**Kick-off: radio-controlled toy robot with dummy tracks, and its nine-key remote**

A toy importer needs this set for chain stores, 200,000 a year. Stores return whole lots after a few failures, so every set must work out of the box.

**What it does**
- Drives both ways and turns on the spot, at 0.2 m/s or more on a hard floor.
- Keeps its drive when its front end rides up on a 1.5 mm play mat.
- Has lit eyes and plays songs.
- A child can turn the head 40° each way and swing each arm through 100°. Both stay where they are put.

**Limits**
- Robot, in any pose: 140 wide, 110 long, 135 mm high.
- Remote: 120 × 80 × 35 mm.
- Whole set with cells: 320 g.

**Power**
- 1.5 hours of play, with the motors running half the time.
- The robot charges within 2 hours from a household USB-C lead (plug body up to 12.35 × 6.5 mm).
- The remote runs 50 hours on cells that any shop sells.

**Rough handling, indoors**
- 20 N on either arm, 1 N m twist on the head, 50 N down on the head, 20 N on the remote's power key.
- A child will push the robot along by hand with the motors off.
- No decoration or battery cover comes off under the 90 N pull of EN 71-1.
- The remote's cells are reached only with a tool, and no small part comes loose when they are changed (EN 62115).
- Hair and fingers stay out of the drive.
- Colours must not chip or wear off.

**Our shop**
We mould toys and assemble them by hand. Our presses run one plastic in one colour at a time. The line has hand presses and electric screwdrivers.

The designer's answer:

## What the brief asks of the drive

I expect the robot to weigh about 208 g, or 2.04 N. On a short rug, with a rolling drag of 0.2, it needs 0.41 N. An 8 mm roller climbing a 1.5 mm edge needs 1.25 times the load on it. With half the weight in front that is 1.3 N, or 8 mN m at each of two 25 mm wheels. The tyres then carry the other half and need a friction of 1.25.

The harder case is a child who presses the robot down and pushes it. I take 0.21 N m at a wheel, where the tyre slips.

## Choices that set the layout

| Question | Chosen | Alternative, and why it loses |
|---|---|---|
| Steering | One motor and wheel per side | One motor and a steered wheel cannot turn on the spot |
| Reduction, 39:1 | Three spur stages | Two stages need 6.2:1 each. A 50-tooth wheel of module 0.5 is 25 mm across and touches the floor. A worm will not turn when a child pushes |
| Motors | Side by side, 17.5 mm between axes | End to end they take 54.6 mm between gear cases that stand 50 apart. That adds 5 mm of width plus room for leads, while the belly has length to spare |
| Torso | Front and back halves | Left and right halves could trap the neck in their seam, but not the two shoulders |
| Remote's cells | Two AA | At 30 mA, AAA cells of 1,000 mAh last 33 hours. AA cells of 2,000 mAh last 67 |
| Silver track wheels | Separate pieces | Paint chips |

## Wheels hidden in the tracks

Each pod is a hollow box with its tread 1.9 mm off the nominal floor. A driven wheel and two free rollers look out of its sole. The wheels run 92.6 mm apart.

Four rollers at one height would lift the tyres as soon as the front rode up. The rear rollers therefore stand 1.3 mm high. With the tyre 0.25 mm proud, the wheels stay on the floor until the front is about 2.2 mm up. The price is that the robot can rock back by some 4°, so the controller ramps each start over 0.3 s.

## Motor to wheel

- **Ratio:** 8:28, 9:30 and 9:30 give 38.9:1. At 8,550 rpm the wheel turns at 220 rpm: 0.29 m/s.
- **Torque:** 0.7 mN m × 38.9 × 73% gives 20 mN m, against the 8 needed.
- **Teeth:** 0.21 N m at 7.5 mm radius is 28 N on a tooth. The last stage is 4 mm wide and the other wheels 2. With a form factor near 0.25 that is 28 / (4 × 0.5 × 0.25) = 56 MPa in acetal, which yields near 65, so I leave out a slip clutch for now.
- **Shafts:** the cluster gears spin on 1.5 mm steel pins held at both ends. The 2 mm axle has a bearing on each side of the wheel.
- **Jamming:** 3.7 V over 5 ohm is 0.74 A. A fuse that trips at 0.6 A cuts it.

The gears lie in a closed case between chassis and pod wall.

## Head and arms that stay put

The torso's seam traps the neck's 28 mm flange and a flanged 8.4 mm peg on each arm. A rubber pad presses each peg with an estimated 7 N: 7 × 4.2 mm × 0.8 = 24 N mm. An arm of 3.5 g at 25 mm needs 0.9. A foam pad brakes the neck.

Lugs end the travel against ribs in the back:

- **Head:** 1 N m at 11.6 mm is 86 N on 3.1 mm², or 28 MPa.
- **Arm:** 20 N at the claw, 47 mm out, is 182 N at the lug on 8.3 mm², or 22 MPa.

The head stop also keeps the eyes' leads from winding up.

## Energy and wiring

Two motors at 0.2 A take 1.48 W, so half-time driving averages 0.74 W. Radio, eyes and sound add about 0.21 W, which makes 0.95 W. A 400 mAh pouch cell holds 1.48 Wh and lasts 1.56 hours when new, so it falls short as it ages. I take 500 mAh: 1.85 Wh last 1.95 hours, and still 1.56 after the cell loses a fifth. It measures 35 × 25 × 6 mm and lies on the motor cover, with the main board behind it.

Cell, speaker and eyes each have a different plug series, so none fits a wrong socket. The motors share one series, but their leads reach only their own sockets. The eyes' plug passes a 7.6 mm bore in the neck.

## What the pieces are made of

At 200,000 sets, moulds pay for every plastic piece. One colour per press means that each colour is its own piece. Shell walls of 1.5 to 1.7 mm hold the mass down, and most faces along the draw have draft.

| Pieces | Material | Process and what it asks |
|---|---|---|
| Torso, head, arms, pods, chassis, motor cover, neck, track trims | ABS | Injection moulding; slides for the chassis's gear cases and rear screw holes, the upper arms' pegs and the forearm's core |
| Remote's shells, door, keys; reflectors | ABS | Injection moulding |
| Eye lenses | PC | Injection moulding, polished mould |
| Gears, wheels, rollers | Acetal | Injection moulding; gate scars sunk in 0.5 mm dimples |
| Tyres | TPE | Injection moulding, stripped off the core |
| Axles | Steel C10C, nickelled | Cut from wire, pointed and knurled |
| Cell contacts | Steel DC01, nickelled | Blanked |
| Contact springs | Spring steel, nickelled | Coiled |
| Pads and cell tape | Rubber, foam | Die-cut |
| Boards | FR4 | Etched and placed |

Motors, cell, speaker, switches, plugs, pins and 36 thread-forming screws are bought.

## Assembly and service

1. Press the pinions on the motors and the gears on the axles. Pass each axle through its pod wall and press the wheel on.
2. Put pins, motors and gears into the chassis and screw on the pod walls.
3. Fit rollers and pod shells, then solvent-weld the trims.
4. Fit motor cover, cell and main board, and plug in the motors.
5. Lay the robot face down, with neck and arms in the chest's seats. Plug in eyes, speaker and cell, lower the back and drive six screws.

Those six screws open the torso for the cell and board. The pods do not open again, because the large trims plug their screw wells. I accept that a worn tyre cannot be replaced.

The remote closes with four screws. Its battery door has two hooks and an M2 screw that stays in the door.

## Check against the brief

| Target | Result | Verdict |
|---|---|---|
| Robot 140 × 110 × 135 | 125 × 91 × 120, head turned | Met |
| Remote 120 × 80 × 35 | About 106 × 68 × 28 | Met |
| 320 g | 307 g, estimated | To be weighed: 13 g are left for leads, solder and the boards' small parts |
| 0.2 m/s, turn on the spot | 0.29 m/s, wheels driven separately | Met |
| Lit eyes, songs | Two blue LEDs; voice chip and speaker | Met |
| 1.5 mm mat | Tyres bear up to 2.2 mm | Geometry met; grip not shown. At a friction of 0.8 the front rollers may carry 39% of the weight, so the centre of mass is to be worked out and, if need be, moved back; climbing to be tested |
| 1.5 hours of play | 1.85 Wh / 0.95 W = 1.95 hours; 1.56 after the cell loses a fifth | To be tested: 30% in hand on a new cell, 4% on the aged one |
| Charge in 2 hours | 500 mAh at 400 mA: 1.25 hours plus the tail; a 13 × 7 mm opening takes the plug | The tail, which has 0.75 hour left, to be timed. It does not drive meanwhile |
| Remote 50 hours | 67 hours | Met |
| Head 40° each way, arms 100° | 45° each way, 120° | Met |
| Poses hold | 24 N mm against 0.9 at the arms | Neck to be tested |
| 20 N on an arm | 22 MPa at the stop; 29 MPa in the claw's 4.5 mm peg if the cemented face gives no help | To be tested; the weak spot, as a snapped claw is a small part. A 3.8 mm peg would see 29 × (4.5 / 3.8)³ = 48 MPa, and ABS yields near 45 |
| 1 N m on the head | 28 MPa at the stop | To be tested at the neck's screws |
| 50 N on the head | 0.4 MPa under the neck's flange | Stack below to be tested |
| 20 N on the power key | A rib backs the board under it | Switch to be tested |
| Pushed by hand | 56 MPa in the last gears, 14% under yield | Fatigue to be worked out and tested; wider gears or a slip clutch if it fails |
| 90 N pull | 2.3 MPa in the smallest trim's weld, 23 MPa in the door's hooks | Welds, ears and the door's screwed end to be tested. A claw pulled sideways is open: its peg alone would see 29 × 90 / 20 = 131 MPa. Either the cemented face is shown to carry that, or claw and forearm become one piece; elbow and shoulder are to be worked out for the same pull |
| Cells behind a tool, no small part loose | Captive screw: its 2 mm thread hangs behind a 1.7 mm hole in the door | Met as drawn; the screw's hold to be tested |
| Hair and fingers | Gears enclosed; gaps of about 3 mm at the tyres, too narrow for a 5 mm test rod | Gears and fingers met; hair at the wheel openings to be tested |
| Lasting colours | Coloured plastic throughout | Met |
| Every set works out of the box | No check of finished sets is planned yet | Open: a drive, key and charging check at the line's end must be added |
| Your line | Trims and arms need solvent welding, the remote's contacts soldering | Open: please say whether you have stations for both |

design.py (build123d, millimetres) builds the pieces and their assembly, and ends with product, the parts list, where each made piece names the folder of its shop programs. Its other words: bodies: what moves as one, the first standing still; joins: how the copies of a body hold; joints: a tree, each at 0 in the pose drawn; stops: copies that meet at the end of a range; couples: gears, screws, belts and cables; rolls: how it runs on the floor; cables: drawn only; order: each copy with the way it comes from, and how far; show: about six seconds of the product at work; along: threaded on before the wire is fixed; beside: lies by the product; yearly: how many are made in a year; spec: the ratings, loads, sizes and flows of such a product; drives: what moves each axis; tools: tool points with their payload. Part 1 of 3:

FILE: design.py
"""Radio-controlled toy robot with dummy tracks, and its nine-key remote."""
import math
from functools import cache

from build123d import *


ADD, CUT, KEEP = Mode.ADD, Mode.SUBTRACT, Mode.INTERSECT
PX, NX, PY, NY, PZ, NZ = (1, 0, 0), (-1, 0, 0), (0, 1, 0), (0, -1, 0), (0, 0, 1), (0, 0, -1)
SIDES = (1, -1)  # the robot's left and right
WALL, DRAFT, PLAY = 1.6, 0.6, 0.1

# Thread-forming screws 2.2 x 6.5 and their bosses
SCREW_D, SCREW_L, SCREW_HEAD = 2.2, 6.5, 4.2
PILOT, CLEAR, BOSS, WELL, TOWER, SEAT = 1.8, 2.4, 4.5, 4.8, 7.4, 1.5
PIN_D, PIN_L, SHAFT_D = 1.5, 14, 2  # ISO 2338 pins; motor shafts and axles
PIN_SEAT, GEAR_BORE = PIN_D - 0.01, PIN_D + PLAY  # the gears' pins are a light push fit at both ends, and so dowel the pod to the chassis

# Pods. Their pieces lie with X to the rear, Y up and Z outward from the robot's middle
POD_IN, POD_OUT, TREAD = 31, 61.5, 1.5
SPROCKET_Y, SPROCKET_Z, SPROCKET_R = 27.5, 15, 12.1
IDLER_Y, IDLER_Z, IDLER_R = 15.6, 28.6, 7.1
CLEATS, CLEAT_W, CLEAT_H = 41, 1.8, 1
PANEL, INNER_PANEL, TRIM_FACE, TRIM_SEAT = 59, 35, 62, 61
BIG_TRIM_R, UPPER_TRIM_R, MID_TRIM_R, MID_TRIM_Z = 9.8, 4.8, 3.9, 29.7
BOGIE_Y, BOGIE_Z, BOGIE_SPAN, BOGIE_R, TRIM_PEG = 8.3, 8.6, 7.6, 3.4, 2.4
RIVETS = [(0, 20.6), (4.6, 21.1), (9, 22.8), (22, 28.5)]
TRACK = 46.3  # the plane of the wheels and rollers
POD_JOINT = 52  # where the pod's two pieces are screwed together
ROLLER_Y, ROLLER_D, ROLLER_W = 28, 8, 2.2
REAR_LIFT = 1.3  # the rear rollers stand clear, so that the tyres still bear with the front rollers 2 higher, on a mat's edge
ROLLERS = {"front": (-ROLLER_Y, ROLLER_D / 2), "rear": (ROLLER_Y, ROLLER_D / 2 + REAR_LIFT)}

# Drive: 8:28, 9:30 and 9:30 at module 0.5 give 38.9:1, 220 rpm and 0.29 m/s
MODULE, SHIFT, MESH_PLAY, THINNING = 0.5, 0.45, 0.05, 0.02
Z_PINION, Z_FIRST, Z_SMALL, Z_LARGE = 8, 28, 9, 30
WHEEL_D, RIM_D, WHEEL_W, TYRE_W, TYRE_STRETCH, BEAD = 25, 21, 8, 7, 0.6, 0.6
AXLE = (3, WHEEL_D / 2)
OUTPUT_LINE, SECOND_LINE, MOTOR_LINE = 145, 45, {1: 165, -1: 15}
GEAR_W, FIRST_X, SECOND_X, OUTPUT_X, GEAR_END = 2, 27, 29.7, 32.3, 36.3
AXLE_X, AXLE_L, HUB_X, HUB_L = 32, 24, 41, 10.2
# Each pin gate lies in a dimple, so that its scar stays below the running face: its distance from the axis, and the dimple's diameter
PINION_GATE, GEAR_GATE, WHEEL_GATE, ROLLER_GATE, GATE_DEEP = (2.1, 1.4), (3.8, 2.4), (1.8, 1.6), (2.1, 1.6), 0.5


def reach(start, teeth, angle):
    """The centre of the next gear."""
    distance = MODULE * teeth / 2 + MESH_PLAY
    return start[0] + distance * math.cos(math.radians(angle)), start[1] + distance * math.sin(math.radians(angle))


SECOND = reach(AXLE, Z_SMALL + Z_LARGE, OUTPUT_LINE)
FIRST = reach(SECOND, Z_SMALL + Z_LARGE, SECOND_LINE)
MOTOR = {s: reach(FIRST, Z_PINION + Z_FIRST, MOTOR_LINE[s]) for s in SIDES}
MOTOR_D, MOTOR_FLATS, MOTOR_L, MOTOR_TAIL, MOTOR_NOSE, MOTOR_SHAFT = 20.1, 15.1, 25, 2.3, 6.15, 9.5  # FA-130 can
POCKET, POCKET_FLOOR = [(*AXLE, 8.4), (*FIRST, 2.8), (*SECOND, 3.5)], GEAR_END + 0.4  # in the pod's wall, for the wide last stage

# Chassis: a tub with a gear case on each side
CHEEK_X, BELLY_Z, TUB_TOP = 25, 11, 34.2
CHEEK = [(-8.9, 9.7, 7), (*AXLE, 9.8), (15.3, 21.5, 5.5), (16.8, 30.2, 4), (-14.5, 30.2, 4)]
TUB = [(-10.5, BELLY_Z), (12, BELLY_Z), (20, 19.5), (20.2, TUB_TOP), (-16.4, TUB_TOP), (-16.2, 19.5)]
POD_SCREWS, POD_SEAT = [(-14.4, 29.8), (16.4, 29.6), (-11.6, 7.9)], 2  # the lowest clears the second gear, and its head passes the tyre
COVER_Z, COVER_SCREWS, COVER_SCREW_Z = MOTOR[1][1] + (MOTOR_D + PLAY) / 2, {1: (-17, -5.5), -1: (17, 7)}, 31
STOP_X, STOP_Y, STOP_DEEP, STOP_FOOT = MOTOR_L + MOTOR_TAIL + PLAY - CHEEK_X, 3.4, 8, 13.5  # the post behind each motor's tail
LEAD_SLOTS = {1: (-9, 0.8), -1: (9, 2)}
BACK_SCREW_X, BACK_SCREW_Y, BACK_SCREW_Z = 12, 24, 27
CELL, CELL_Y, TAPE, TAPE_SIZE = (35, 25, 6), -14.5, 0.5, (30, 18)  # 602535 pouch cell
BOARD_T, MAIN_BOARD, MAIN_Y, MAIN_Z, MAIN_HOLE_X = 1.2, (48, 21), 13.8, 43, 20.5
# Two-way plugs: pitch, width, depth, and the heights of socket and plug. Cell, speaker and eyes each fit their own socket only, and a motor's leads reach only its own
JST_PH, JST_XH, JST_ZH, PICOBLADE = (2, 5.9, 4.5, 6, 8), (2.5, 7.4, 5.75, 7, 9.8), (1.5, 4.5, 3.5, 4.5, 5.6), (1.25, 4.25, 3.2, 4.2, 5.7)
SOCKETS, SOCKET_Y = {"right": 20, "speaker": 11, "cell": 1.2, "eyes": -11, "left": -20}, -6.7  # on the main board
SERIES = {"right": JST_PH, "speaker": PICOBLADE, "cell": JST_XH, "eyes": JST_ZH, "left": JST_PH}
USB_X, USB_Y, SWITCH_X, SWITCH_Y, AERIAL_PAD = 11, 11.7, -11, 10.3, (-22.2, 4.2)
CHARGE_LAMPS = {"red": -3.4, "green": 1}  # charging and full, each behind a hole in the back
SPEAKER_D, SPEAKER_Y, SPEAKER_Z, SPEAKER_LEAN = 23, 17, 58.5, 35  # its rim passes over the power switch as the back goes on

# Torso: rows of height, chest, back and half width
SEAM, NECK_Y, TORSO_WALL, FLANK_Z = 1, -4.5, 1.7, 36.9
TORSO = [(8, -16.2, 21.5, 36), (13, -19, 24.2, 36), (18, -21.7, 26.4, 36), (23, -24.3, 27.9, 36), (28, -26.9, 28.7, 36), (33, -29.4, 29, 36),
         (38, -31.7, 29, 36), (43, -33.1, 28.6, 36), (48, -30.9, 26.6, 36.3), (53, -26.1, 23.3, 36.7), (58, -21.3, 20.2, 37), (63, -16.2, 17, 37.3),
         (68, -11.3, 13.8, 37.6), (73, -7, 10.6, 37.9)]
FLANK = [(33, -21.5, 23.6, 42), (39, -21.8, 23.3, 42), (45, -20.3, 21.8, 42.1), (51, -13.5, 18.8, 42), (57, -7.8, 15, 41), (63, -3.5, 10.6, 36.9)]
FRONT_VIEW = [(21, BELLY_Z), (30.6, 25), (30.6, FLANK_Z), (50, FLANK_Z), (50, 57.5)]
SHOULDER_TOP, SHOULDER_BLEND, COLLAR_R, COLLAR_TOP, COLLAR_BLEND = 71.8, 1.5, 16.6, 80.2, 0.7
GROOVE_W, GROOVE_DEEP = 0.55, 0.35
NECKLINE = [(0, 52.4), (9, 53.7), (15.3, 58.4), (19, 64.5), (20.8, 73)]
OUTER_LINE = [(20.3, 9), (21.7, 28), (22.7, 43), (23.4, 55.6), (26.3, 73)]
INNER_LINE = [(13, 9), (13, 28), (12.9, 39), (12.2, 46), (9, 53.7)]
BELLY_LINES = (18, 28.5, 39)
TORSO_SCREWS = [(24.5, 60, -5), (28.5, 43.5, -13)]  # x, z and where the bosses meet
NECK_D, NECK_FLANGE_D, NECK_FLANGE_Z, NECK_FLANGE_T, NECK_LUG_H = 25, 28, 76.7, 1.7, 3
HEAD_TURN, NECK_SCREW_X, NECK_BORE, BORE_PLAY = 45, 8, 7.6, 0.2  # the bore passes the eyes' plug
PAD, PAD_SQUEEZE, NECK_SQUEEZE = (5, 2.4, 1.5), 0.35, 0.55
PAD_SEAT, NECK_PAD_SEAT = PAD[2] - PAD_SQUEEZE, PAD[2] - NECK_SQUEEZE

# Head. Its pieces lie about the neck's axis, at the height of the seam
HEAD_Z, HEAD_TILT = 99.7, 3
HEAD_HALF, HEAD_HIGH, HEAD_REAR, HEAD_CORNER, HEAD_EDGE = 32, 18.2, 25.5, 14.8, 13.5
VISOR, CHIN = (-36.4, -33.3), (-29.4, -24.8)  # the front edge in the middle and at the sides
BAR_HALF, BAR_END, EAR_Y, EAR_D, EAR_HIGH, EAR_X = 3, 11, -8.8, 17.2, 10, 34.2
FACE_FRONT, FACE_BACK, FACE_REAR, FACE_HALF, FACE_HIGH, FACE_CORNER = -33.9, -31.5, -21.5, 29.5, 15.7, 12.4
EYE_X, EYE_D, EYE_RIM_D, EYE_RIM_Y, LENS_FLANGE, LENS_FLANGE_T = 15.9, 19, 22.4, -35.3, 21, 1.2
EYE_BOARD, EYE_BOARD_Y, EYE_SCREW_Z, EYE_PAD_X, LED_PITCH = (44, 19), -22, 6, 2, 2.54
HEAD_SCREWS = [(24.6, -14.8), (12, 15)]
POST_Y, POST_D, TIE_Z, TIE_W, LEAD_D = 7.2, 3, -10, 2.5, 0.9  # the eyes' leads are tied to a post

# Arms. Their pieces lie with X to the rear, Y up and Z outward from the arm's middle plane
ARM_X, SHOULDER_Z, SOCKET_X = 47.5, 50, (38.5, 42.6)
PEG_D, PEG_BORE, PEG_PLAY, PEG_FLANGE_D, PEG_FLANGE_T, ARM_LUG_H = 8.4, 3.8, 0.15, 13, 2, 3.5
FLANGE_LEAD = 0.7  # the flange's bevel leads it in behind the torso's socket
ARM_DOWN, ARM_UP, ARM_POSE = 15, 105, {1: 8, -1: 0}
UPPER_ARM_SLOPE, CAP_FLAT, INNER_FLAT, ELBOW, ELBOW_SEAM = 12, 0.8, 0.62, 15, 12.4
ELBOW_HIGH, ELBOW_RING_W, ELBOW_RING_H = 4.3, 1.5, 0.35
UPPER_ARM = [(-13.5, 4.7), (-10, 5.5), (-6.5, 6.4), (-3, 7), (0.3, 7), (3.2, 6.3), (5.5, 4.9), (7, 3), (7.6, 1)]  # along it, and its radius
FOREARM_RISE, FOREARM_L, ELBOW_R, WRIST_R, CUFF_R, CUFF_L = 29.5, 21.5, 5, 3.75, 4.2, 5
TENON, TENON_L, TENON_TAPER, TENON_PIN_X, TENON_PIN_D = (3.5, 2.9, 2.6), 7.4, 5, -7.8, 2  # half width, half height and corner
HAND_PEG, HAND_HALF, ARM_DOWEL_X = 4.5, 3.7, 4.2

# Remote. Its pieces lie with Z out of its face, from its back
REMOTE_AT, REMOTE_TURN, REMOTE_LEAN = (-148, 28), -37, 1.5
REMOTE_SEAM, REMOTE_TOP, REMOTE_BOARD_Z, SWITCH_H, KEY_TRAVEL = 18.5, 26.3, 19.6, 2.5, 0.2
OUTLINE = [(0, -19.7), (19.6, -24.6), (50.8, -13), (17.5, 26)]
NOSE, NOSE_TIP, NOSE_BEVEL, STUB_D, STUB_END = (13.4, 24.4), (6.8, 35.6), 1.2, 8, 40.5
PAD_X, PAD_KEY_D, PAD_KEY_GAP, PAD_SWITCH = 30.8, 17.6, 1.6, 4.6
ARC_KEY_R, ARC_KEY_W, ARC_KEY_SPAN, ARC_KEY_ANGLES = 19.4, 6.2, 19, (12, -31.5)
POWER_Y, POWER_D, LAMP_Y, KEY_H, KEY_FLANGE_T, KEY_PLAY = 5, 11.2, 18, 4.7, 1.1, 0.2
KEY_Z = REMOTE_BOARD_Z + BOARD_T + SWITCH_H  # the keys stand on their switches, with 0.3 between flange and shell
AA_D, AA_L, AA_Y, AA_Z = 14.3, 50.3, 7.7, 9.2  # IEC R6 cells, 14.5 x 50.5 at most
BAY_L, BAY_W, BAY_TOP, DOOR_T, DOOR_SCREW_X, DOOR_EAR = 56.5, 31, 16.6, 1.5, 34, 3.4
# The door's captive M2 screw: its thread is run through the door's lip once, and its waist then hangs there; undone, the thread lies between lip and insert
DOOR_SCREW_D, DOOR_SCREW_L, DOOR_THREAD, DOOR_WAIST, DOOR_LIP, DOOR_SEAT = 2, 8, 3, 1.4, 1.7, 2
INSERT_D, INSERT_L, INSERT_Z = 3, 4, DOOR_EAR + DOOR_THREAD + 0.2
NAIL_NOTCH, NAIL_Y = (3, 8), 10.5
HOOK_Y, HOOK_W, HOOK_TOP, HOOK_PLAY = 6.5, 7, WALL + 1.3, 0.3  # the door's two hooks, one behind each cell
GUARD_H, GUARD_GAP, GUARD_Z = 0.6, 6, 7.4  # ribs beside each plus contact keep a reversed cell off it
CONTACT_T, CONTACT_W, CONTACT_TAB, CONTACT_TAB_Y, SPRING_D, SPRING_WIRE, SPRING_FREE = 0.5, 7.8, 2, 11.7, 4.6, 0.5, 7.2
CONTACT_HOLE = CONTACT_TAB + 0.3
SPRING_L = BAY_L - AA_L - 2 * CONTACT_T
REMOTE_SCREWS, REMOTE_BOARD_SCREWS = [(43, 6.5), (43.2, -9)], [(34.5, 12.5), (34.5, -12)]
REMOTE_BOARD = [(12, -15), (18, -20), (31, -22.3), (39.3, -22.3), (39.3, 13), (30, 21.5)]
REMOTE_AERIAL_PAD = (16, 19)


# ---------------------------------------------------------------- features

def slope(degrees):
    return math.tan(math.radians(degrees))


def polar(r, degrees):
    return r * math.cos(math.radians(degrees)), r * math.sin(math.radians(degrees))


def mirrored(points):
    """The points of a half outline, followed by their mirror images."""
    return [*points, *((-x, y) for x, y in reversed(points) if x)]


def cone(at, along, d, length, draft=DRAFT):
    """A round boss or core pin: d at its root, thinner by the draft toward its tip."""
    plane = Plane(at, z_dir=along)
    return Solid.make_cone(d / 2, d / 2 - length * slope(draft), length, plane) if draft else Solid.make_cylinder(d / 2, length, plane)


def block(xs, ys, zs, grows=None, draft=DRAFT):
    """A block between the given limits; as a rib it thins by the draft along the way that it grows."""
    lo, hi = Vector(*map(min, (xs, ys, zs))), Vector(*map(max, (xs, ys, zs)))
    if grows is None:
        return Solid.make_box(*(hi - lo), Plane(lo))
    length = abs((hi - lo).dot(Vector(grows)))
    root = Plane((lo + hi) / 2 - Vector(grows) * length / 2, x_dir=PY if grows[0] else PX, z_dir=grows)
    w, h, lean = abs((hi - lo).dot(root.x_dir)), abs((hi - lo).dot(root.y_dir)), 2 * length * slope(draft)
    return Solid.make_loft([Wire.make_rect(w, h, root), Wire.make_rect(w - lean, h - lean, root.offset(length))], True)


def inset_polygon(points, inset):
    """An anticlockwise polygon with each side moved inward."""
    out = []
    for a, b, c in zip(points[-1:] + points, points, points[1:] + points[:1]):
        u, v = ((Vector(q) - Vector(p)).normalized() for p, q in ((a, b), (b, c)))
        out.append(Vector(b) + Vector(-u.Y - v.Y, u.X + v.X) * inset / (1 + u.dot(v)))
    return out


def polygon(points):
    return lambda inset: Wire.make_polygon(inset_polygon(points, inset))


def belt(circles):
    """The outline that runs anticlockwise round the circles (x, y, r)."""
    def outline(inset):
        normals = [math.degrees(math.atan2(b[1] - a[1], b[0] - a[0]) - math.acos((a[2] - b[2]) / math.dist(a[:2], b[:2]))) for a, b in zip(circles, circles[1:] + circles[:1])]
        arcs = []
        for (x, y, r), start, end in zip(circles, normals[-1:] + normals, normals):
            arcs.append([Vector(x, y) + Vector(polar(r - inset, start + f * ((end - start) % 360))) for f in (0, 0.5, 1)])
        return Wire([e for a, b in zip(arcs, arcs[1:] + arcs[:1]) for e in (Edge.make_three_point_arc(*a), Edge.make_line(a[2], b[0]))])
    return outline


def rounded_box(half_x, half_y, r, at=(0, 0)):
    return belt([(at[0] + sx * (half_x - r), at[1] + sy * (half_y - r), r) for sx, sy in ((1, -1), (1, 1), (-1, 1), (-1, -1))])


def drawn(outline, start, end, inset=0.0, draft=DRAFT, plane=Plane.XY):
    """The outline drawn along the plane's normal from start to end, narrowing by the draft."""
    lean = abs(end - start) * slope(draft)
    return Solid.make_loft([outline(inset).moved(plane.offset(start).location), outline(inset + lean).moved(plane.offset(end).location)], True)


def turned(points, at=Plane.XY):
    """A solid turned about the plane's normal from (radius, height) corners."""
    return Solid.revolve(Face(Wire.make_polygon([(r, 0, z) for r, z in points])), 360, Axis.Z).moved(at.location)


def lug(inner, outer, start, end, middle, swing):
    """A sector about Z that swings so far between two ribs, which end in one plane through the axis."""
    span, lean = 180 - swing, abs(end - start) * slope(DRAFT)
    section = Face(Wire.make_polygon([(inner, 0, start), (outer, 0, start), (outer - lean, 0, end), (inner + lean, 0, end)]))
    return Solid.revolve(section, span, Axis.Z).moved(Rot(0, 0, middle - span / 2))


def screw_boss(at, along, length, hole, d=BOSS):
    """The boss and the pilot hole for a screw that enters at `at`."""
    root = Vector(at) + Vector(along) * length
    return cone(root, -Vector(along), d + 2 * length * slope(DRAFT), length), pilot(at, along, hole)


def pilot(at, along, depth):
    return turned([(0, -0.01), (1.15, -0.01), (PILOT / 2, 0.35), (PILOT / 2 - depth * slope(DRAFT), depth), (0, depth)], Plane(at, z_dir=along))


def screw_well(at, along, length, seat=SEAT):
    """The tower and the well for a screw that passes out at `at`; `along` leads back to the outside."""
    lean, plane = length * slope(DRAFT), Plane(at, z_dir=along)
    return (turned([(0, 0), (TOWER / 2, 0), (TOWER / 2 + lean, length), (0, length)], plane),
            turned([(0, -0.01), (CLEAR / 2, -0.01), (CLEAR / 2, seat), (WELL / 2, seat), (WELL / 2 + lean, length + 0.01), (0, length + 0.01)], plane))


def dimple(gate, face=0):
    """The hollow round a pin gate, in the face that looks toward -Z."""
    return cone((gate[0], 0, face), PZ, gate[1], GATE_DEEP, 5)


def locating_ribs(outline, seam, inside, places):
    """Ribs on a shell's wall that rise past the seam and locate the other shell."""
    ring = (inside & block((-70, 70), (-70, 70), (seam, seam - 30))) + drawn(outline, seam, seam + 1.3, WALL + 0.2, 3) - drawn(outline, seam + 2, seam - 20, WALL + 1.4)
    return [ring & block(xs, ys, (seam - 20, seam + 2), PZ) for xs, ys in places]


def other_hand(part):
    with BuildPart() as twin:
        add(part.mirror(Plane.XY))
    return twin.part


# ---------------------------------------------------------------- pods

POD_PATH = belt([(SPROCKET_Y, SPROCKET_Z, SPROCKET_R), (IDLER_Y, IDLER_Z, IDLER_R), (-IDLER_Y, IDLER_Z, IDLER_R), (-SPROCKET_Y, SPROCKET_Z, SPROCKET_R)])
SOLE = polygon([(-SPROCKET_Y - 12, -1.5), (SPROCKET_Y + 12, -1.5), (SPROCKET_Y, SPROCKET_Z), (-SPROCKET_Y, SPROCKET_Z)])
SPROCKETS = [(s * SPROCKET_Y, SPROCKET_Z) for s in SIDES]
IDLERS = [(s * IDLER_Y, IDLER_Z) for s in SIDES]
BOGIE_WHEELS = [(s * BOGIE_Y + t * BOGIE_SPAN / 2, BOGIE_Z) for s in SIDES for t in SIDES]


def tread_outline(inset):
    """The track with its cleats, one of them in the middle of the sole."""
    path = POD_PATH(0)

    def spot(run, out):
        u = (run - SPROCKET_Y) / path.length % 1
        way = path.tangent_at(u)
        return path.position_at(u) + Vector(way.Y, -way.X) * (out - inset)

    pitch, half, edges = path.length / CLEATS, CLEAT_W / 2 - inset, []
    for run in (k * pitch for k in range(CLEATS)):
        cleat = [spot(run - half, 0), spot(run - half + 0.12, CLEAT_H), spot(run + half - 0.12, CLEAT_H), spot(run + half, 0)]
        a, b, c = cleat[-1], spot(run + pitch / 2, 0), spot(run + pitch - half, 0)
        edges += [Edge.make_line(p, q) for p, q in zip(cleat, cleat[1:])]
        edges.append(Edge.make_three_point_arc(a, b, c) if (b - (a + c) / 2).length > 0.02 else Edge.make_line(a, c))
    return Wire(edges)


@cache
def tread():
    return drawn(tread_outline, POD_IN, POD_OUT)


def wheel_windows(way):
    """The half of each opening in the sole that lies to one side of the wheels' plane."""
    ends = lambda half: (TRACK - way * 0.2, TRACK + way * half)
    grows = (0, 0, way)
    return [block((AXLE[0] - 10.4, AXLE[0] + 10.4), (0, 6), ends(WHEEL_W / 2 + 0.6), grows),
            *(block((y - 4.5, y + 4.5), (0, 9), ends(ROLLER_W / 2 + 0.2), grows) for y, _ in ROLLERS.values())]


@cache
def make_left_pod_shell():
    inside = PANEL - TREAD
    with BuildPart() as shell:
        add(tread())
        add(drawn(POD_PATH, POD_IN - 1, inside, TREAD), mode=CUT)
        add(drawn(POD_PATH, POD_OUT + 1, PANEL, TREAD), mode=CUT)
        add(drawn(SOLE, POD_IN - 1, TRACK), mode=CUT)  # the inner wall carries this half of the sole
        # Frame with five windows, and the riveted yoke above it
        with BuildSketch(Plane.XY.offset(PANEL)) as frame:
            with Locations((0, 20)):
                Rectangle(39, 13.4)
            for y, w in ((-11.5, 4), (-5, 4.4), (1.3, 4.4), (7.4, 4), (13, 3.6)):
                with Locations((y, 21)):
                    Rectangle(w, 12, mode=CUT)
            with Locations((0, 59.7)):
                Circle(42.3)
            add(Face(POD_PATH(1)), mode=KEEP)
        with BuildSketch(Plane.XY.offset(PANEL)) as yoke:
            with Locations((0, 59.7)):
                Circle(41)
            add(Face(POD_PATH(1)), mode=KEEP)
        extrude(frame.sketch, 0.8)
        extrude(yoke.sketch, 1.4)
        add(drawn(polygon([(-4.8, 25.2), (4.8, 25.2), (11.5, 33.9), (-11.5, 33.9)]), POD_OUT, PANEL, draft=0), mode=CUT)
        add([turned([(0, 0), (0.85, 0), (0.8, 0.4), (0.45, 0.7), (0, 0.7)], Plane((y, z, PANEL + 1.4))) for y, z in mirrored(RIVETS)])
        # Seats of the dummy wheels
        seats = [(at, BIG_TRIM_R) for at in SPROCKETS] + [(at, UPPER_TRIM_R) for at in IDLERS] + [((0, MID_TRIM_Z), MID_TRIM_R)] + [(at, BOGIE_R) for at in BOGIE_WHEELS]
        add([cone((*at, PANEL), PZ, 2 * r, TRIM_SEAT - PANEL) for at, r in seats])
        add([cone((*at, TRIM_SEAT), NZ, 2 * r - 2, TRIM_SEAT - PANEL) for at, r in seats], mode=CUT)
        add([cone((*at, inside), NZ, TRIM_PEG + 2.2, 1.5) for at, _ in seats[2:]])
        add([cone((*at, PANEL), NZ, TRIM_PEG, 3, 0) for at, _ in seats[2:]], mode=CUT)
        # Screw wells under the large wheels, the axle's outer bearing and the rollers' bosses
        for at in SPROCKETS:
            tower, well = screw_well((*at, POD_JOINT), PZ, PANEL - POD_JOINT)
            add(tower)
            add(well, mode=CUT)
        add(wheel_windows(1), mode=CUT)
        add(cone((*AXLE, inside), NZ, 4.8, inside - HUB_X - HUB_L - 0.3))
        add(turned([(0, 0), (1.45, 0), (1.08, 0.7), (1.08, 5.4), (0, 5.4)], Plane((*AXLE, HUB_X + HUB_L))), mode=CUT)
        for at in ROLLERS.values():
            add(cone((*at, inside), NZ, 3.8, inside - TRACK - ROLLER_W / 2 - 0.2))
            add(turned([(0, 0), (1.1, 0), (1.1, 1.3), (0.8, 1.6), (0.8, PIN_L / 2 + 0.4), (0, PIN_L / 2 + 0.4)], Plane((*at, TRACK))), mode=CUT)
    return shell.part


def make_right_pod_shell():
    return other_hand(make_left_pod_shell())


@cache
def make_left_pod_wall():
    back, fit = INNER_PANEL + TREAD, TREAD + 0.2
    with BuildPart() as wall:
        add(tread())
        add(drawn(SOLE, POD_IN, TRACK - PLAY, 0.12), mode=KEEP)
        add(drawn(POD_PATH, POD_IN - 1, INNER_PANEL, TREAD), mode=CUT)
        add(drawn(POD_PATH, TRACK, back, TREAD), mode=CUT)
        add(drawn(POD_PATH, INNER_PANEL, back, fit))
        # The rim that closes the gear case, with the seats of its screws and pins
        add(drawn(belt(CHEEK), INNER_PANEL, POD_IN) - drawn(belt(CHEEK), POD_IN, INNER_PANEL, 1.3)
            & (drawn(POD_PATH, INNER_PANEL, POD_IN, fit) + block((-20, 20), (3.5, 8), (0, 60))))
        for at in POD_SCREWS:
            tower, well = screw_well((*at, POD_IN), PZ, back - POD_IN, POD_SEAT)
            add(tower)
            add(well, mode=CUT)
        lid, pin_end = POCKET_FLOOR + TREAD, CHEEK_X + 2 * PLAY + PIN_L - GEAR_END
        add(drawn(belt(POCKET), INNER_PANEL + 0.5, lid, -TREAD) & drawn(POD_PATH, INNER_PANEL, lid + 1, 0.8))
        add(drawn(belt(POCKET), POD_IN - 1, POCKET_FLOOR), mode=CUT)
        for at in (FIRST, SECOND):
            add([cone((*at, POCKET_FLOOR), NZ, 3.6, 0.2), cone((*at, lid), PZ, 3.8, 2.1)])
            add(turned([(0, 0), (1.15, 0), (PIN_SEAT / 2, 0.6), (PIN_SEAT / 2, pin_end), (0, pin_end)], Plane((*at, GEAR_END))), mode=CUT)
        add([cone((*AXLE, POCKET_FLOOR), NZ, 4.6, 0.2), cone((*AXLE, lid), PZ, 4.8, HUB_X - lid - 0.2)])
        add(turned([(0, 0), (1.4, 0), (1.08, 0.5), (1.08, 5), (0, 5)], Plane((*AXLE, GEAR_END))), mode=CUT)
        # A wheel in relief at each end; its hollow hub is the boss for the shell's screw
        for y, z in SPROCKETS:
            hub = Plane((y, z, INNER_PANEL))
            add(turned([(0, 0), (9.9, 0), (9.8, -3.4), (8.4, -3.4), (7.6, -1), (4.1, -1), (3.9, -2.8), (0, -2.8)], hub))
            with BuildSketch(hub.offset(-1)) as slots:
                for k in range(5):
                    add(arc_slot(6, 1.7, 72 * k + 18, 30))
            extrude(slots.sketch, 1.2, mode=CUT)
            add(cone((y, z, back), PZ, 7.4, POD_JOINT - back - 6))
            add(cone((y, z, POD_JOINT - 6), PZ, BOSS + 0.2, 6))
            add(cone((y, z, POD_IN), PZ, 5, POD_JOINT - POD_IN - 7.5), mode=CUT)
            add(pilot((y, z, POD_JOINT), NZ, 8), mode=CUT)
        add(wheel_windows(-1), mode=CUT)
        for at in ROLLERS.values():
            add(cone((*at, POD_IN), PZ, 3.9, TRACK - POD_IN - ROLLER_W / 2 - 0.2))
            add(turned([(0, 0), (1.05, 0), (1.05, 1.3), (0.82, 1.6), (0.8, PIN_L / 2), (0, PIN_L / 2)], Plane((*at, TRACK), z_dir=NZ)), mode=CUT)
    return wall.part


def make_right_pod_wall():
    return other_hand(make_left_pod_wall())


def arc_slot(r, width, middle, span):
    with BuildSketch() as slot:
        with BuildLine(mode=Mode.PRIVATE) as path:
            CenterArc((0, 0), r, middle - span / 2, span)
        SlotArc(path.edges()[0], width)
    return slot.sketch


def dummy_wheel(r, dish, hub):
    """A dished wheel that lies on its seat at z = 0."""
    face, floor = TRIM_FACE - TRIM_SEAT, PANEL - TRIM_SEAT
    return turned([(0, floor), (r - 1.15, floor), (r - 1.1, 0), (r, 0), (r - 0.05, face - 0.2), (r - 0.25, face), (dish, face), (dish - 0.5, floor + 1.2),
                   (hub, floor + 1.2), (hub - 0.1, 0.3), (hub - 0.5, 0.7), (0, 0.7)])


def trim_peg(at=(0, 0)):
    return turned([(0, 0), (TRIM_PEG / 2 - 0.04, 0), (TRIM_PEG / 2 - 0.04, -2.5), (TRIM_PEG / 2 - 0.3, -2.9), (0, -2.9)], Plane((*at, PANEL - TRIM_SEAT)))


def make_large_wheel_trim():
    floor = PANEL - TRIM_SEAT
    with BuildPart() as trim:
        add(dummy_wheel(BIG_TRIM_R, 8, 2.6))
        with BuildSketch(Plane.XY.offset(floor)):
            for k in range(5):
                add(arc_slot(5.9, 1.7, 72 * k, 30))
        extrude(amount=2, mode=CUT)
        with Locations((0, 0, TRIM_FACE - TRIM_SEAT)), PolarLocations(8.85, 12):
            Cone(0.5, 0.3, 0.3, align=(Align.CENTER, Align.CENTER, Align.MIN))
        add(turned([(0, 0), (WELL / 2 + 0.03, 0), (WELL / 2, -2.5), (WELL / 2 - 0.25, -2.9), (0, -2.9)], Plane((0, 0, floor))))  # plugs the screw's well
        add(cone((0, 0, floor - 2.9), PZ, 2.5, 4.2), mode=CUT)
    return trim.part


def make_upper_roller_trim():
    with BuildPart() as trim:
        add(dummy_wheel(UPPER_TRIM_R, 3.5, 1.4))
        with BuildSketch(Plane.XY.offset(-0.8)):
            for k in range(3):
                add(arc_slot(2.25, 1, 120 * k, 50))
        extrude(amount=-1.2, mode=CUT)
        add(trim_peg())
    return trim.part


def make_middle_roller_trim():
    with BuildPart() as trim:
        add(dummy_wheel(MID_TRIM_R, 2.3, 1))
        add(trim_peg())
    return trim.part


def make_bogie_trim():
    """Two rollers under a three-eyed rocker; X is up."""
    ends = [(0, s * BOGIE_SPAN / 2) for s in SIDES]
    eyes = [(-0.3, -BOGIE_SPAN / 2), (2.9, 0), (-0.3, BOGIE_SPAN / 2)]
    with BuildPart() as trim:
        for at in ends:
            add(turned([(0, -2), (BOGIE_R - 1.15, -2), (BOGIE_R - 1.1, 0), (BOGIE_R, 0), (BOGIE_R - 0.1, 1), (2.3, 1), (1.9, 0.3), (0, 0.3)], Plane((*at, 0))))
            add(trim_peg(at))
        with BuildSketch():
            Polygon((-1.8, -3.6), (1.1, -4), (1.7, -2), (3.3, -1), (3.3, 1), (1.7, 2), (1.1, 4), (-1.8, 3.6), align=None)
            with Locations(*eyes[::2]):
                Circle(1.5)
            with Locations(eyes[1]):
                Circle(1.25)
        extrude(amount=1.5)
        add([cone((*at, 1.5), NZ, 0.9, 0.4, 5) for at in eyes], mode=CUT)
    return trim.part


def make_roller():
    with BuildPart() as roller:
        Cylinder(ROLLER_D / 2, ROLLER_W)
        fillet(roller.edges().filter_by(GeomType.CIRCLE), 0.9)
        Hole(PIN_D / 2 + 0.08)
        add(dimple(ROLLER_GATE, -ROLLER_W / 2), mode=CUT)
    return roller.part


# ---------------------------------------------------------------- drive

def gear_outline(teeth):
    """Involute teeth of 20 degrees, one of them on X. Pinions are shifted out and wheels in; the wheels' roots are fully round. The long tips give a contact ratio of 1.4, and 1.2 with all bearings at their play."""
    shift, addendum, dedendum = (SHIFT, 0.9, 1.35) if teeth < 17 else (-SHIFT, 1.25, 1.2)
    pitch, pressure = MODULE * teeth / 2, math.radians(20)
    base, root, tip = pitch * math.cos(pressure), pitch + MODULE * (shift - dedendum), pitch + MODULE * (shift + addendum)
    involute = lambda a: math.tan(a) - a
    half = lambda r: math.degrees((math.pi / 2 + 2 * shift * math.tan(pressure) - THINNING / MODULE) / teeth + involute(pressure) - involute(math.acos(min(base / r, 1))))
    step, edges, radii = 360 / teeth, [], (base, (base + tip) / 2, tip)
    for at in (k * step for k in range(teeth)):
        up, down = ([polar(r, at + s * half(r)) for r in radii] for s in (-1, 1))
        gap = [down[0], polar(root, at + half(base)), polar(root, at + step - half(base)), polar(base, at + step - half(base))]
        edges += [Edge.make_three_point_arc(*up), Edge.make_line(up[2], down[2]), Edge.make_three_point_arc(*down[::-1])]
        edges += Wire.make_polygon(gap, False).edges() if teeth < 17 else [Edge.make_three_point_arc(gap[0], polar(root, at + step / 2), gap[-1])]
    return Face(Wire(edges))


def bore(d, length):
    """A bore with a lead-in at each end."""
    return turned([(0, 0), (d / 2 + 0.2, 0), (d / 2, 0.3), (d / 2, length - 0.3), (d / 2 + 0.2, length), (0, length)])


def make_pinion():
    with BuildPart() as gear:
        extrude(gear_outline(Z_PINION), GEAR_W + 0.3, PZ)
        add([bore(SHAFT_D - 0.05, GEAR_W + 0.3), dimple(PINION_GATE)], mode=CUT)
    return gear.part


def make_first_gear():
    with BuildPart() as gear:
        extrude(gear_outline(Z_FIRST), GEAR_W, PZ)
        extrude(gear_outline(Z_SMALL), OUTPUT_X - FIRST_X - 0.2, PZ)
        add(cone((0, 0, 0), PZ, 3.6, GEAR_END - FIRST_X))
        add([bore(GEAR_BORE, GEAR_END - FIRST_X), dimple(GEAR_GATE)], mode=CUT)
    return gear.part


def make_second_gear():
    with BuildPart() as gear:
        extrude(gear_outline(Z_LARGE), GEAR_W, PZ)
        extrude(gear_outline(Z_SMALL), GEAR_END - SECOND_X, PZ)
        add([bore(GEAR_BORE, GEAR_END - SECOND_X), dimple(GEAR_GATE)], mode=CUT)
    return gear.part


def make_output_gear():
    """Twice as wide as the other wheels, to bear a child's push; cored between hub and rim."""
    wide = GEAR_END - OUTPUT_X
    with BuildPart() as gear:
        extrude(gear_outline(Z_LARGE), wide, PZ)
        add(turned([(2.7, GEAR_W), (4.9, GEAR_W), (5.1, wide), (2.5, wide)]), mode=CUT)
        add([bore(SHAFT_D - 0.05, wide), dimple(GEAR_GATE)], mode=CUT)
    return gear.part


def make_axle():
    """Knurled under the gear and the wheel."""
    with BuildPart() as axle:
        Cylinder(SHAFT_D / 2, AXLE_L, align=(Align.CENTER, Align.CENTER, Align.MIN))
        chamfer(axle.edges().filter_by(GeomType.CIRCLE), 0.2)
    return axle.part


def bead(r, middle):
    """The ridge round the rim, and the groove for it in the tyre."""
    return [(r, middle - 1.2), (r + BEAD, middle - 0.3), (r + BEAD, middle + 0.3), (r, middle + 1.2)]


def make_drive_wheel():
    start, r = TRACK - WHEEL_W / 2 - HUB_X, RIM_D / 2
    end, web = start + WHEEL_W, start + WHEEL_W / 2
    with BuildPart() as wheel:
        add(turned([(0, 0), (2.3, 0), (2.4, web - 0.8), (r - 1.5, web - 0.8), (r - 1.4, start), (r - 0.3, start), (r - 0.03, start + 0.4), *bead(r, web),
                    (r - 0.03, end - 0.4), (r - 0.3, end), (r - 1.4, end), (r - 1.5, web + 0.8), (2.4, web + 0.8), (2.3, HUB_L), (0, HUB_L)]))
        add(turned([(0, 0), (1.25, 0), (1.1, web - 2.9), (SHAFT_D / 2 - 0.025, web - 2.5), (SHAFT_D / 2 - 0.025, web + 2.5), (1.1, web + 2.9), (1.25, HUB_L), (0, HUB_L)]), mode=CUT)
        add(dimple(WHEEL_GATE), mode=CUT)
    return wheel.part


def make_tyre():
    """As moulded; it is stretched over the rim and its bead, and then stands 0.25 higher."""
    r = (RIM_D - TYRE_STRETCH) / 2
    with BuildPart() as tyre:
        with BuildSketch():
            Circle(WHEEL_D / 2)
            with PolarLocations(WHEEL_D / 2, 30, 6):
                Rectangle(0.8, 0.8, mode=CUT)
        extrude(amount=TYRE_W)
        add(turned([(0, 0), (r, 0), *bead(r, TYRE_W / 2), (r, TYRE_W), (0, TYRE_W)]), mode=CUT)
    return tyre.part


def make_motor():
    """130-size can with its flats across X, end cap and two tags."""
    with BuildPart() as motor:
        with BuildSketch():
            Circle(MOTOR_D / 2)
            Rectangle(MOTOR_FLATS, MOTOR_D, mode=KEEP)
        extrude(amount=-MOTOR_L)
        add([cone((0, 0, 0), PZ, MOTOR_NOSE, 1.6, 0), cone((0, 0, -MOTOR_L), NZ, 10, MOTOR_TAIL, 0)])
        add([block((-1, 1), (s * 7 - 0.15, s * 7 + 0.15), (-MOTOR_L, -MOTOR_L - 2.5)) for s in SIDES])
        add(cone((0, 0, 1.6), NZ, SHAFT_D + 0.06, MOTOR_L, 0), mode=CUT)
    return motor.part


def make_motor_shaft():
    with BuildPart() as shaft:
        add(cone((0, 0, MOTOR_SHAFT), NZ, SHAFT_D, MOTOR_SHAFT + MOTOR_L - 1.7, 0))
        chamfer(shaft.edges().filter_by(GeomType.CIRCLE), 0.15)
    return shaft.part


def tub_room():
    """The inside of the tub, which opens upward."""
    low, lean = BELLY_Z + TREAD, 40 * slope(DRAFT)
    with BuildPart() as room:
        add(drawn(polygon([(-9.8, low), (11.4, low), (18.5, 20.1), (18.85, 50), (-15.05, 50), (-14.7, 20)]), -30, 30, draft=0, plane=Plane.YZ))
        add(block((-CHEEK_X - lean + 0.17, CHEEK_X + lean - 0.17), (-30, 30), (low - 1, low + 39), NZ), mode=KEEP)
    return room.part


@cache
def make_chassis():
    pocket, tub = CHEEK_X + TREAD, lambda half: drawn(polygon(TUB), -half, half, draft=0, plane=Plane.YZ)
    with BuildPart() as chassis:
        add(tub(CHEEK_X))
        for s in SIDES:
            add(drawn(belt(CHEEK), s * CHEEK_X, s * POD_IN, plane=Plane.YZ))
            add(drawn(belt(CHEEK), s * (POD_IN + 1), s * pocket, 1.3, plane=Plane.YZ), mode=CUT)
            # Draft on the cheek's inner face, where it stands out below the tub
            add(drawn(polygon([(0, 0), (CHEEK_X + 0.22, 0), (CHEEK_X, 21), (0, 21)]), -30, 30, draft=0, plane=Plane((0, 0, 0), (s, 0, 0), (0, -s, 0))) - tub(POD_IN), mode=CUT)
        add(tub_room(), mode=CUT)
        for s in SIDES:
            out, (y, z) = (s, 0, 0), MOTOR[s]
            add([cone((s * pocket, *corner), out, 2 * r - 2.2, POD_IN - pocket) for *corner, r in CHEEK[3:]])
            for at in POD_SCREWS:
                boss, hole = screw_boss((s * POD_IN, *at), (-s, 0, 0), POD_IN - pocket, 4.9, 6)
                add(boss)
                add(hole, mode=CUT)
            # The gears' pins are pressed into blind seats: a rib or the motor backs each
            for at, end in ((FIRST, FIRST_X), (SECOND, SECOND_X)):
                add(cone((s * pocket, *at), out, 3.8, end - pocket - 0.2))
                add(turned([(0, 0), (1, 0), (PIN_SEAT / 2, 0.3), (PIN_SEAT / 2, end - CHEEK_X + 0.3), (0, end - CHEEK_X + 0.3)], Plane((s * (end - 0.2), *at), z_dir=(-s, 0, 0))), mode=CUT)
                if math.dist(at, MOTOR[s]) > MOTOR_D / 2 or at == FIRST:
                    add(block((s * (CHEEK_X - 1.2), s * (CHEEK_X + 0.17)), (at[0] - 1.25, at[0] + 1.25), (BELLY_Z + 1, at[1] + 2), PZ))
            add(cone((s * (CHEEK_X - 1), y, z), out, MOTOR_NOSE + PLAY, 3, 0), mode=CUT)
            # Two saddles for the motor; behind its tail, the heel that backs the cover's post, and the well for the cover's screw
            for x in (6, 19):
                add(block((s * x - 0.65, s * x + 0.65), (y - 7, y + 7), (BELLY_Z + 1, z - 7), PZ) - cone((0, y, z), out, MOTOR_D + PLAY, 30, 0) & tub_room().moved(Pos(0, 0, -0.5)))
            heel, web, zs = STOP_X + STOP_DEEP - 0.2, y + s * STOP_Y, (BELLY_Z + 1, STOP_FOOT + 3)
            add([block((-s * heel, -s * (heel + 1.4)), (web - 2.5, web + 2.5), zs, PZ), block((-s * (heel + 1), -s * (heel + 4.2)), (web - 0.6, web + 0.6), (zs[0], zs[1] - 0.5), PZ)])
            tower, well = screw_well((*COVER_SCREWS[s], COVER_SCREW_Z), NZ, COVER_SCREW_Z - BELLY_Z)
            add(tower)
            add(well, mode=CUT)
            boss, hole = screw_boss((s * BACK_SCREW_X, BACK_SCREW_Y, BACK_SCREW_Z), NY, 4.6, 6)
            add(boss)
            add(hole, mode=CUT)
    return chassis.part


def motor_stop(s):
    """A post of T section behind the motor's tail, held by the cover above and by the chassis's heel below; its pointed foot wedges the motor home."""
    y, front, back, zs = MOTOR[s][0], STOP_X, STOP_X + STOP_DEEP, (STOP_FOOT, COVER_Z)
    post = block((-s * front, -s * (front + 1.5)), (y + s * 1.8, y + s * 6.6), (STOP_FOOT + 3, COVER_Z), NZ) + block((-s * (front + 0.5), -s * back), (y + s * (STOP_Y - 0.75), y + s * (STOP_Y + 0.75)), zs, NZ)
    foot = [(front + 2.6, STOP_FOOT), (back - 0.9, STOP_FOOT), (back + 1.1, STOP_FOOT + 3), (back + 1.1, COVER_Z), (front - 1, COVER_Z), (front - 1, STOP_FOOT + 9)]
    return post & Solid.extrude(Face(Wire.make_polygon([(-s * x, -30, z) for x, z in foot])), (0, 60, 0))


def make_motor_cover():
    """Holds the motors down, and carries the cell and the main board."""
    top = COVER_Z + WALL
    with BuildPart() as cover:
        add(drawn(rounded_box(23.5, 23, 3, (0, -3)), COVER_Z, top))
        for s in SIDES:
            y, z = MOTOR[s]
            add(motor_stop(s))
            for t in SIDES:
                flat = y + t * (MOTOR_FLATS / 2 + 0.15)
                add(block((s * (5 if t * s < 0 else 14), s * 22), (flat, flat + t * 1.25), (TUB_TOP + 0.2 if t * s < 0 else z + 2, COVER_Z), NZ))
            boss, hole = screw_boss((*COVER_SCREWS[s], COVER_SCREW_Z), PZ, COVER_Z - COVER_SCREW_Z, 6.5)
            add(boss)
            add(hole, mode=CUT)
            boss, hole = screw_boss((s * MAIN_HOLE_X, MAIN_Y, MAIN_Z), NZ, MAIN_Z - top, MAIN_Z - COVER_Z + 1)
            add(boss)
            add(hole, mode=CUT)
            add(block((s * 18, s * 19.3), (-22, -6), (top, top + 3), PZ))  # guides the cell
            add(drawn(rounded_box(3.3, 2.6, 0.8, LEAD_SLOTS[s]), top + 1, COVER_Z - 1), mode=CUT)  # passes the motor's plug
    return cover.part


def make_cell():
    with BuildPart() as cell:
        Box(*CELL, align=(Align.CENTER, Align.CENTER, Align.MIN))
        fillet(cell.edges().filter_by(Axis.Y), 1.5)
    return cell.part


def make_foam_tape():
    with BuildPart() as tape:
        with BuildSketch():
            RectangleRounded(*TAPE_SIZE, 2)
        extrude(amount=TAPE)
    return tape.part


def make_main_board():
    with BuildPart() as board:
        with BuildSketch():
            RectangleRounded(*MAIN_BOARD, 1)
            with Locations(*[(s * MAIN_HOLE_X, 0) for s in SIDES]):
                Circle(CLEAR / 2, mode=CUT)
        extrude(amount=BOARD_T)
    return board.part

def make_speaker():
    """Its rim lies on z = 0, the magnet above."""
    with BuildPart() as speaker:
        r = SPEAKER_D / 2
        add(turned([(0, 1), (r - 2, 0.6), (r - 1.6, 0), (r, 0), (r, 1.8), (7, 2.8), (6, 2.8), (6, 4.6), (0, 4.6)]))
    return speaker.part


# ---------------------------------------------------------------- torso

def torso_section(z, half, depth, corner, crown, way, seam, taper):
    """Half a level section, from 3 mm past the seam: two sides that lean in, round corners and a crowned front."""
    front = half - taper * depth - corner[0]
    at_front, fall = depth - crown * front ** 2, 2 * crown * front
    knee = (half - taper * (at_front + fall * front)) / (1 - taper * fall)
    at_knee = at_front - fall * (knee - front)
    at_side = max(at_knee - corner[1], -1)
    spots = mirrored([(half + 3 * taper, -3), (half - taper * at_side, at_side), (knee, at_knee), (front, at_front), (0, depth + crown * front ** 2)])
    p = [Vector(x, seam + way * t, z) for x, t in spots]
    return Wire([Edge.make_line(p[0], p[1]), Edge.make_bezier(*p[1:4]), Edge.make_bezier(*p[3:6]), Edge.make_bezier(*p[5:8]), Edge.make_line(p[7], p[8]), Edge.make_line(p[8], p[0])])


def torso_loft(rows, way, inset, corner, crown, taper):
    """A smooth body through the rows, thinner all round by inset."""
    column, wires = 1 if way < 0 else 2, []
    for k, row in enumerate(rows):
        a, b = rows[max(k - 1, 0)], rows[min(k + 1, len(rows) - 1)]
        steep = lambda i: math.hypot(1, (b[i] - a[i]) / (b[0] - a[0]))
        depth = way * (row[column] - SEAM) - inset * steep(column)
        wires.append(torso_section(row[0], row[3] - inset * steep(3), depth, corner(depth), crown, way, SEAM, taper))
    return Solid.make_loft(wires)


def front_view(inset):
    """The torso from ahead: bevelled belly, a notch over each pod, arched shoulders."""
    p = inset_polygon(mirrored([*FRONT_VIEW, (0, SHOULDER_TOP + 15)]), inset)
    right, left = p[:5], p[6:]
    return Wire([*(Edge.make_line(a, b) for a, b in zip(left + right, (left + right)[1:])), Edge.make_three_point_arc(right[-1], (0, SHOULDER_TOP - inset), left[0])])


def top_rim(half, way):
    """The edges round the top of a half body, but for the one on its open side."""
    return half.faces().sort_by(Axis.Z)[-1].edges().sort_by(Axis.Y, reverse=way < 0)[1:]


@cache
def trunk(way, inset):
    """The chest (way = -1) or the back (1) without collar and flanks."""
    with BuildPart() as body:
        add(torso_loft(TORSO, way, inset, lambda depth: (3.6 - inset, 3.6 - inset), 0.005 if way < 0 else 0.0035, 0.085))
        add(drawn(front_view, -SEAM + way * 4, -SEAM - way * 40, inset - 0.05, 0.7, Plane.XZ), mode=KEEP)
        if inset <= GROOVE_DEEP:
            fillet(top_rim(body, way), SHOULDER_BLEND - inset)
    return body.part


@cache
def flanks(way, inset):
    rows = FLANK[:-1] + [(FLANK[-1][0] - inset * 0.8, *FLANK[-1][1:3], FLANK[-1][3] + inset * 0.6)]
    body = torso_loft(rows, way, inset, lambda depth: (11 - inset, depth * 0.8), 0.0005, 0.04)
    return body & drawn(front_view, -SEAM + way * 4, -SEAM - way * 40, inset - 0.05, 0.7, Plane.XZ)


@cache
def collar(way, inset):
    """The round front with its two steps, or the square nape."""
    top = drawn(polygon([(-30, 58), (30, 58), (30, COLLAR_TOP), (-30, COLLAR_TOP)]), -NECK_Y + way * 4, -NECK_Y - way * 40, inset - 0.07, 1, Plane.XZ)
    with BuildPart() as half:
        if way > 0:
            add(Solid.make_loft([torso_section(z, COLLAR_R - inset, depth - inset * 1.1, (12 - inset, 12 - inset), 0.004, 1, NECK_Y, 0.02) for z, depth in ((56, 21), (84, 16.3))], True))
        else:
            add(Solid.make_cylinder(COLLAR_R - inset, 30, Plane((0, NECK_Y + 0.4, 55), x_dir=PY)))
        add(top, mode=KEEP)
        if not inset:
            fillet(top_rim(half, way), COLLAR_BLEND)
        if not inset and way < 0:
            for out, z, rise, wide in ((0.7, 76.6, 21, 30), (1.4, 69.6, 11, 16)):
                step = Solid.make_cylinder(COLLAR_R + out, 30, Plane((0, NECK_Y + 0.4, 55), x_dir=PY))
                step = step.split(Plane((0, NECK_Y, z), z_dir=(0, -slope(rise), 1)), Keep.BOTTOM)
                step = step.fillet(0.5, step.faces().sort_by(Axis.Z)[-1].edges())
                add(step & block((-wide, wide), (NECK_Y + 3, -30), (50, 90), NY) & top)
    return half.part


def torso_side(way):
    """All that lies on this half's side of the parting, which steps forward to the neck's axis."""
    if way < 0:
        return block((-70, 70), (SEAM, -60), (0, 100)) - block((-COLLAR_R - 0.15, COLLAR_R + 0.15), (NECK_Y, 10), (66, 100)) - block((-20, 20), (NECK_Y, 10), (SHOULDER_TOP - 1, 100))
    return block((-70, 70), (SEAM, 60), (0, 100)) + block((-COLLAR_R - 0.05, COLLAR_R + 0.05), (NECK_Y, 10), (SHOULDER_TOP - 2.75, 100))


@cache
def torso_body(way, inset):
    with BuildPart() as body:
        add(trunk(way, inset))
        add(flanks(way, inset))
        add(collar(way, inset) if way > 0 else collar(way, inset) & block((-30, 30), (NECK_Y + 1 + inset, -30), (0, 100)))
    return body.part


def line_strip(points, width=GROOVE_W):
    """A narrow strip along a curve of the front view."""
    path = Edge.make_spline([Vector(p) for p in points]) if len(points) > 2 else Edge.make_line(*points)
    marks = [(path.position_at(k / 12), path.tangent_at(k / 12)) for k in range(13)]
    a, b = ([p + Vector(-t.Y, t.X) * s * width / 2 for p, t in marks] for s in SIDES)
    sides = [Edge.make_spline(a), Edge.make_spline(b)] if len(points) > 2 else [Edge.make_line(a[0], a[-1]), Edge.make_line(b[0], b[-1])]
    return Face(Wire([sides[0], Edge.make_line(a[-1], b[-1]), sides[1], Edge.make_line(b[0], a[0])]))


def panel_lines(way):
    """The grooves of the chest; two on each side run on over the shoulder."""
    with BuildPart() as lines:
        with BuildSketch(Plane.XZ.offset(-SEAM + way)):
            if way < 0:
                add(line_strip([(-x, z) for x, z in NECKLINE[:0:-1]] + NECKLINE))
                add([line_strip([(-INNER_LINE[0][0], z), (INNER_LINE[0][0], z)]) for z in BELLY_LINES])
            for s in SIDES:
                paths = (OUTER_LINE, INNER_LINE, [NECKLINE[2], OUTER_LINE[3]]) if way < 0 else ([(20.1, 68), NECKLINE[-1]], [(25.2, 66), OUTER_LINE[-1]])
                add([line_strip([(s * x, z) for x, z in path]) for path in paths])
        extrude(amount=-way * 40)
        add(trunk(way, GROOVE_DEEP), mode=CUT)
    return lines.part


def chassis_room():
    """The opening in the belly."""
    return drawn(polygon(TUB), -CHEEK_X, CHEEK_X, -0.25, 0, Plane.YZ) + [drawn(belt(CHEEK), s * (CHEEK_X - 0.25), s * 40, -0.25, 0, Plane.YZ) for s in SIDES]


def torso_shell(way):
    """What both halves have: wall and panel lines."""
    inner, outer = SOCKET_X
    with BuildPart() as shell:
        add(torso_body(way, 0))
        add(panel_lines(way), mode=CUT)
        add(torso_body(way, TORSO_WALL), mode=CUT)
        add(chassis_room(), mode=CUT)
        for s in SIDES:
            add(cone((s * (inner + 0.5), SEAM - way * 0.2, SHOULDER_Z), (s, 0, 0), PEG_D + 3.4, outer - inner - 0.5, 0))
            add(block((s * (inner - 0.14), s * outer), (SEAM, SEAM + way * 14), (SHOULDER_Z - 6.2, SHOULDER_Z + 6.2), (0, -way, 0)) & torso_body(way, TORSO_WALL / 2))
            add(cone((s * (inner - 1), SEAM, SHOULDER_Z), (s, 0, 0), PEG_D + BORE_PLAY, 7, 0), mode=CUT)
        add(block((-20, 20), (NECK_Y - way, NECK_Y + way * 24), (NECK_FLANGE_Z - 1.8, NECK_FLANGE_Z + 0.4), (0, -way, 0)) & collar(way, TORSO_WALL / 2))  # the shelf under the neck's flange
        add(cone((0, NECK_Y, NECK_FLANGE_Z - 2), PZ, NECK_D, 3, 0), mode=CUT)
        groove = block((-20, 20), (NECK_Y - way * 0.3, NECK_Y + way * 14.4), (NECK_FLANGE_Z - 0.15, NECK_FLANGE_Z + NECK_FLANGE_T + 0.3), (0, way, 0))
        mouth = block((-20, 20), (NECK_Y - way * 0.3, NECK_Y + way * 1.7), (NECK_FLANGE_Z - 0.7, NECK_FLANGE_Z + NECK_FLANGE_T + 0.85), (0, way, 0), 20)  # leads the flange in
        add((groove + mouth) & cone((0, NECK_Y, NECK_FLANGE_Z - 1), PZ, NECK_FLANGE_D + 0.4, 4, 0), mode=CUT)
        add(cone((0, NECK_Y, NECK_FLANGE_Z), PZ, NECK_D + BORE_PLAY, 6, 0), mode=CUT)
        add(torso_side(way), mode=KEEP)
    return shell.part


@cache
def make_torso_front():
    with BuildPart() as front:
        add(torso_shell(-1))
        for s in SIDES:
            for x, z, y in TORSO_SCREWS:
                boss, hole = screw_boss((s * x, y, z), NY, 22, 9 if z > 50 else 13, BOSS - 0.1)
                add(boss & torso_body(-1, TORSO_WALL / 2))
                add(hole, mode=CUT)
            add(block((s * 20.3, s * 21.7), (-22, -33), (COVER_Z + WALL + 0.05, COVER_Z + WALL + 4), PY) & trunk(-1, TORSO_WALL / 2))  # bears on the motor cover
    return front.part


SPEAKER_PLANE = Plane((0, SPEAKER_Y, SPEAKER_Z), PX, (0, -math.cos(math.radians(SPEAKER_LEAN)), -math.sin(math.radians(SPEAKER_LEAN))))
GRILLE = [(x * 2.8, SPEAKER_Z + 1 + z * 2.6) for x in range(-2, 3) for z in range(-2, 3) if abs(x) + abs(z) < 4]


def back_openings():
    """The speaker's grille, the charge lamps' holes, room for a USB-C plug (13 x 7), and the switch's window."""
    ports = [(6.5, 3.5, 2.5, (USB_X, MAIN_Z + BOARD_T + 1.6)), (4.7, 2.6, 1, (SWITCH_X, MAIN_Z + BOARD_T + 2.2))]
    lamps = [cone((x, 32, MAIN_Z + BOARD_T + 0.6), NY, 1.9, 8) for x in CHARGE_LAMPS.values()]
    return [cone((x, 32, z), NY, 1.7, 22) for x, z in GRILLE] + lamps + [drawn(rounded_box(*port), -35, -22, -0.1, plane=Plane.XZ) for port in ports]


@cache
def make_torso_back():
    flange, reach_of_lug = SOCKET_X[0] - PEG_FLANGE_T, PEG_FLANGE_D / 2
    inside = torso_body(1, TORSO_WALL / 2)
    with BuildPart() as back:
        add(torso_shell(1))
        for s in SIDES:
            for at in [(s * x, y, z) for x, z, y in TORSO_SCREWS] + [(s * BACK_SCREW_X, BACK_SCREW_Y, BACK_SCREW_Z)]:
                tower, well = screw_well(at, PY, 32 - at[1])
                add(tower & (inside + block((-40, 40), (-20, SEAM), (0, 70))))
                add(well, mode=CUT)
            for x, z, y in TORSO_SCREWS:  # a cup on each tower takes the chest's boss, and so locates the halves
                add(turned([(BOSS / 2 + 0.05, 0), (TOWER / 2, 0), (TOWER / 2 - 0.12, 2.4), (BOSS / 2 + 0.5, 2.4), (BOSS / 2 + 0.1, 1.6)], Plane((s * x, y, z), z_dir=NY)))
            for t in SIDES:  # these ribs end the arm's swing
                heights = SHOULDER_Z + t * (reach_of_lug - 2.8), SHOULDER_Z + t * (reach_of_lug + 0.2)
                rib = block((s * (flange - ARM_LUG_H - 1.6), s * 40), (SEAM, 24), heights, NY, 0.55) & inside
                add(rib - block((s * (flange - 0.15), s * 42), (SEAM + reach_of_lug + 0.3, SEAM - 5), (40, 60), NY, -DRAFT))
            add(block((s * 10, s * 17), (NECK_Y, NECK_Y + 16), (NECK_FLANGE_Z - NECK_LUG_H, NECK_FLANGE_Z - 0.3), NY) & collar(1, TORSO_WALL / 2))  # ends the head's turn
            add(block((s * 38, s * (SOCKET_X[0] + PAD[1] + 0.15)), (SEAM + PEG_D / 2 + PAD_SEAT, SEAM + 2), (SHOULDER_Z - PAD[0] / 2 - 0.1, SHOULDER_Z + PAD[0] / 2 + 0.1)), mode=CUT)
        # The seat of the neck's pad
        rim = NECK_Y + NECK_FLANGE_D / 2
        add(block((-4, 4), (rim + 0.4, rim + 5), (NECK_FLANGE_Z - 1.5, COLLAR_TOP - 1), NY) & collar(1, TORSO_WALL / 2))
        add(block((-PAD[0] / 2 - 0.1, PAD[0] / 2 + 0.1), (rim - 3, rim + NECK_PAD_SEAT), (NECK_FLANGE_Z - 3, NECK_FLANGE_Z + NECK_FLANGE_T + 0.15)), mode=CUT)
        # Flat seat and grille for the speaker
        seat = Solid.extrude(Face(Wire.make_circle(SPEAKER_D / 2 + 0.3, SPEAKER_PLANE)), (0, 6, 0)) - Solid.extrude(Face(Wire.make_circle(SPEAKER_D / 2 - 2, SPEAKER_PLANE.offset(0.01))), (0, 7, 0))
        add(seat & inside)
        add(back_openings(), mode=CUT)
    return back.part
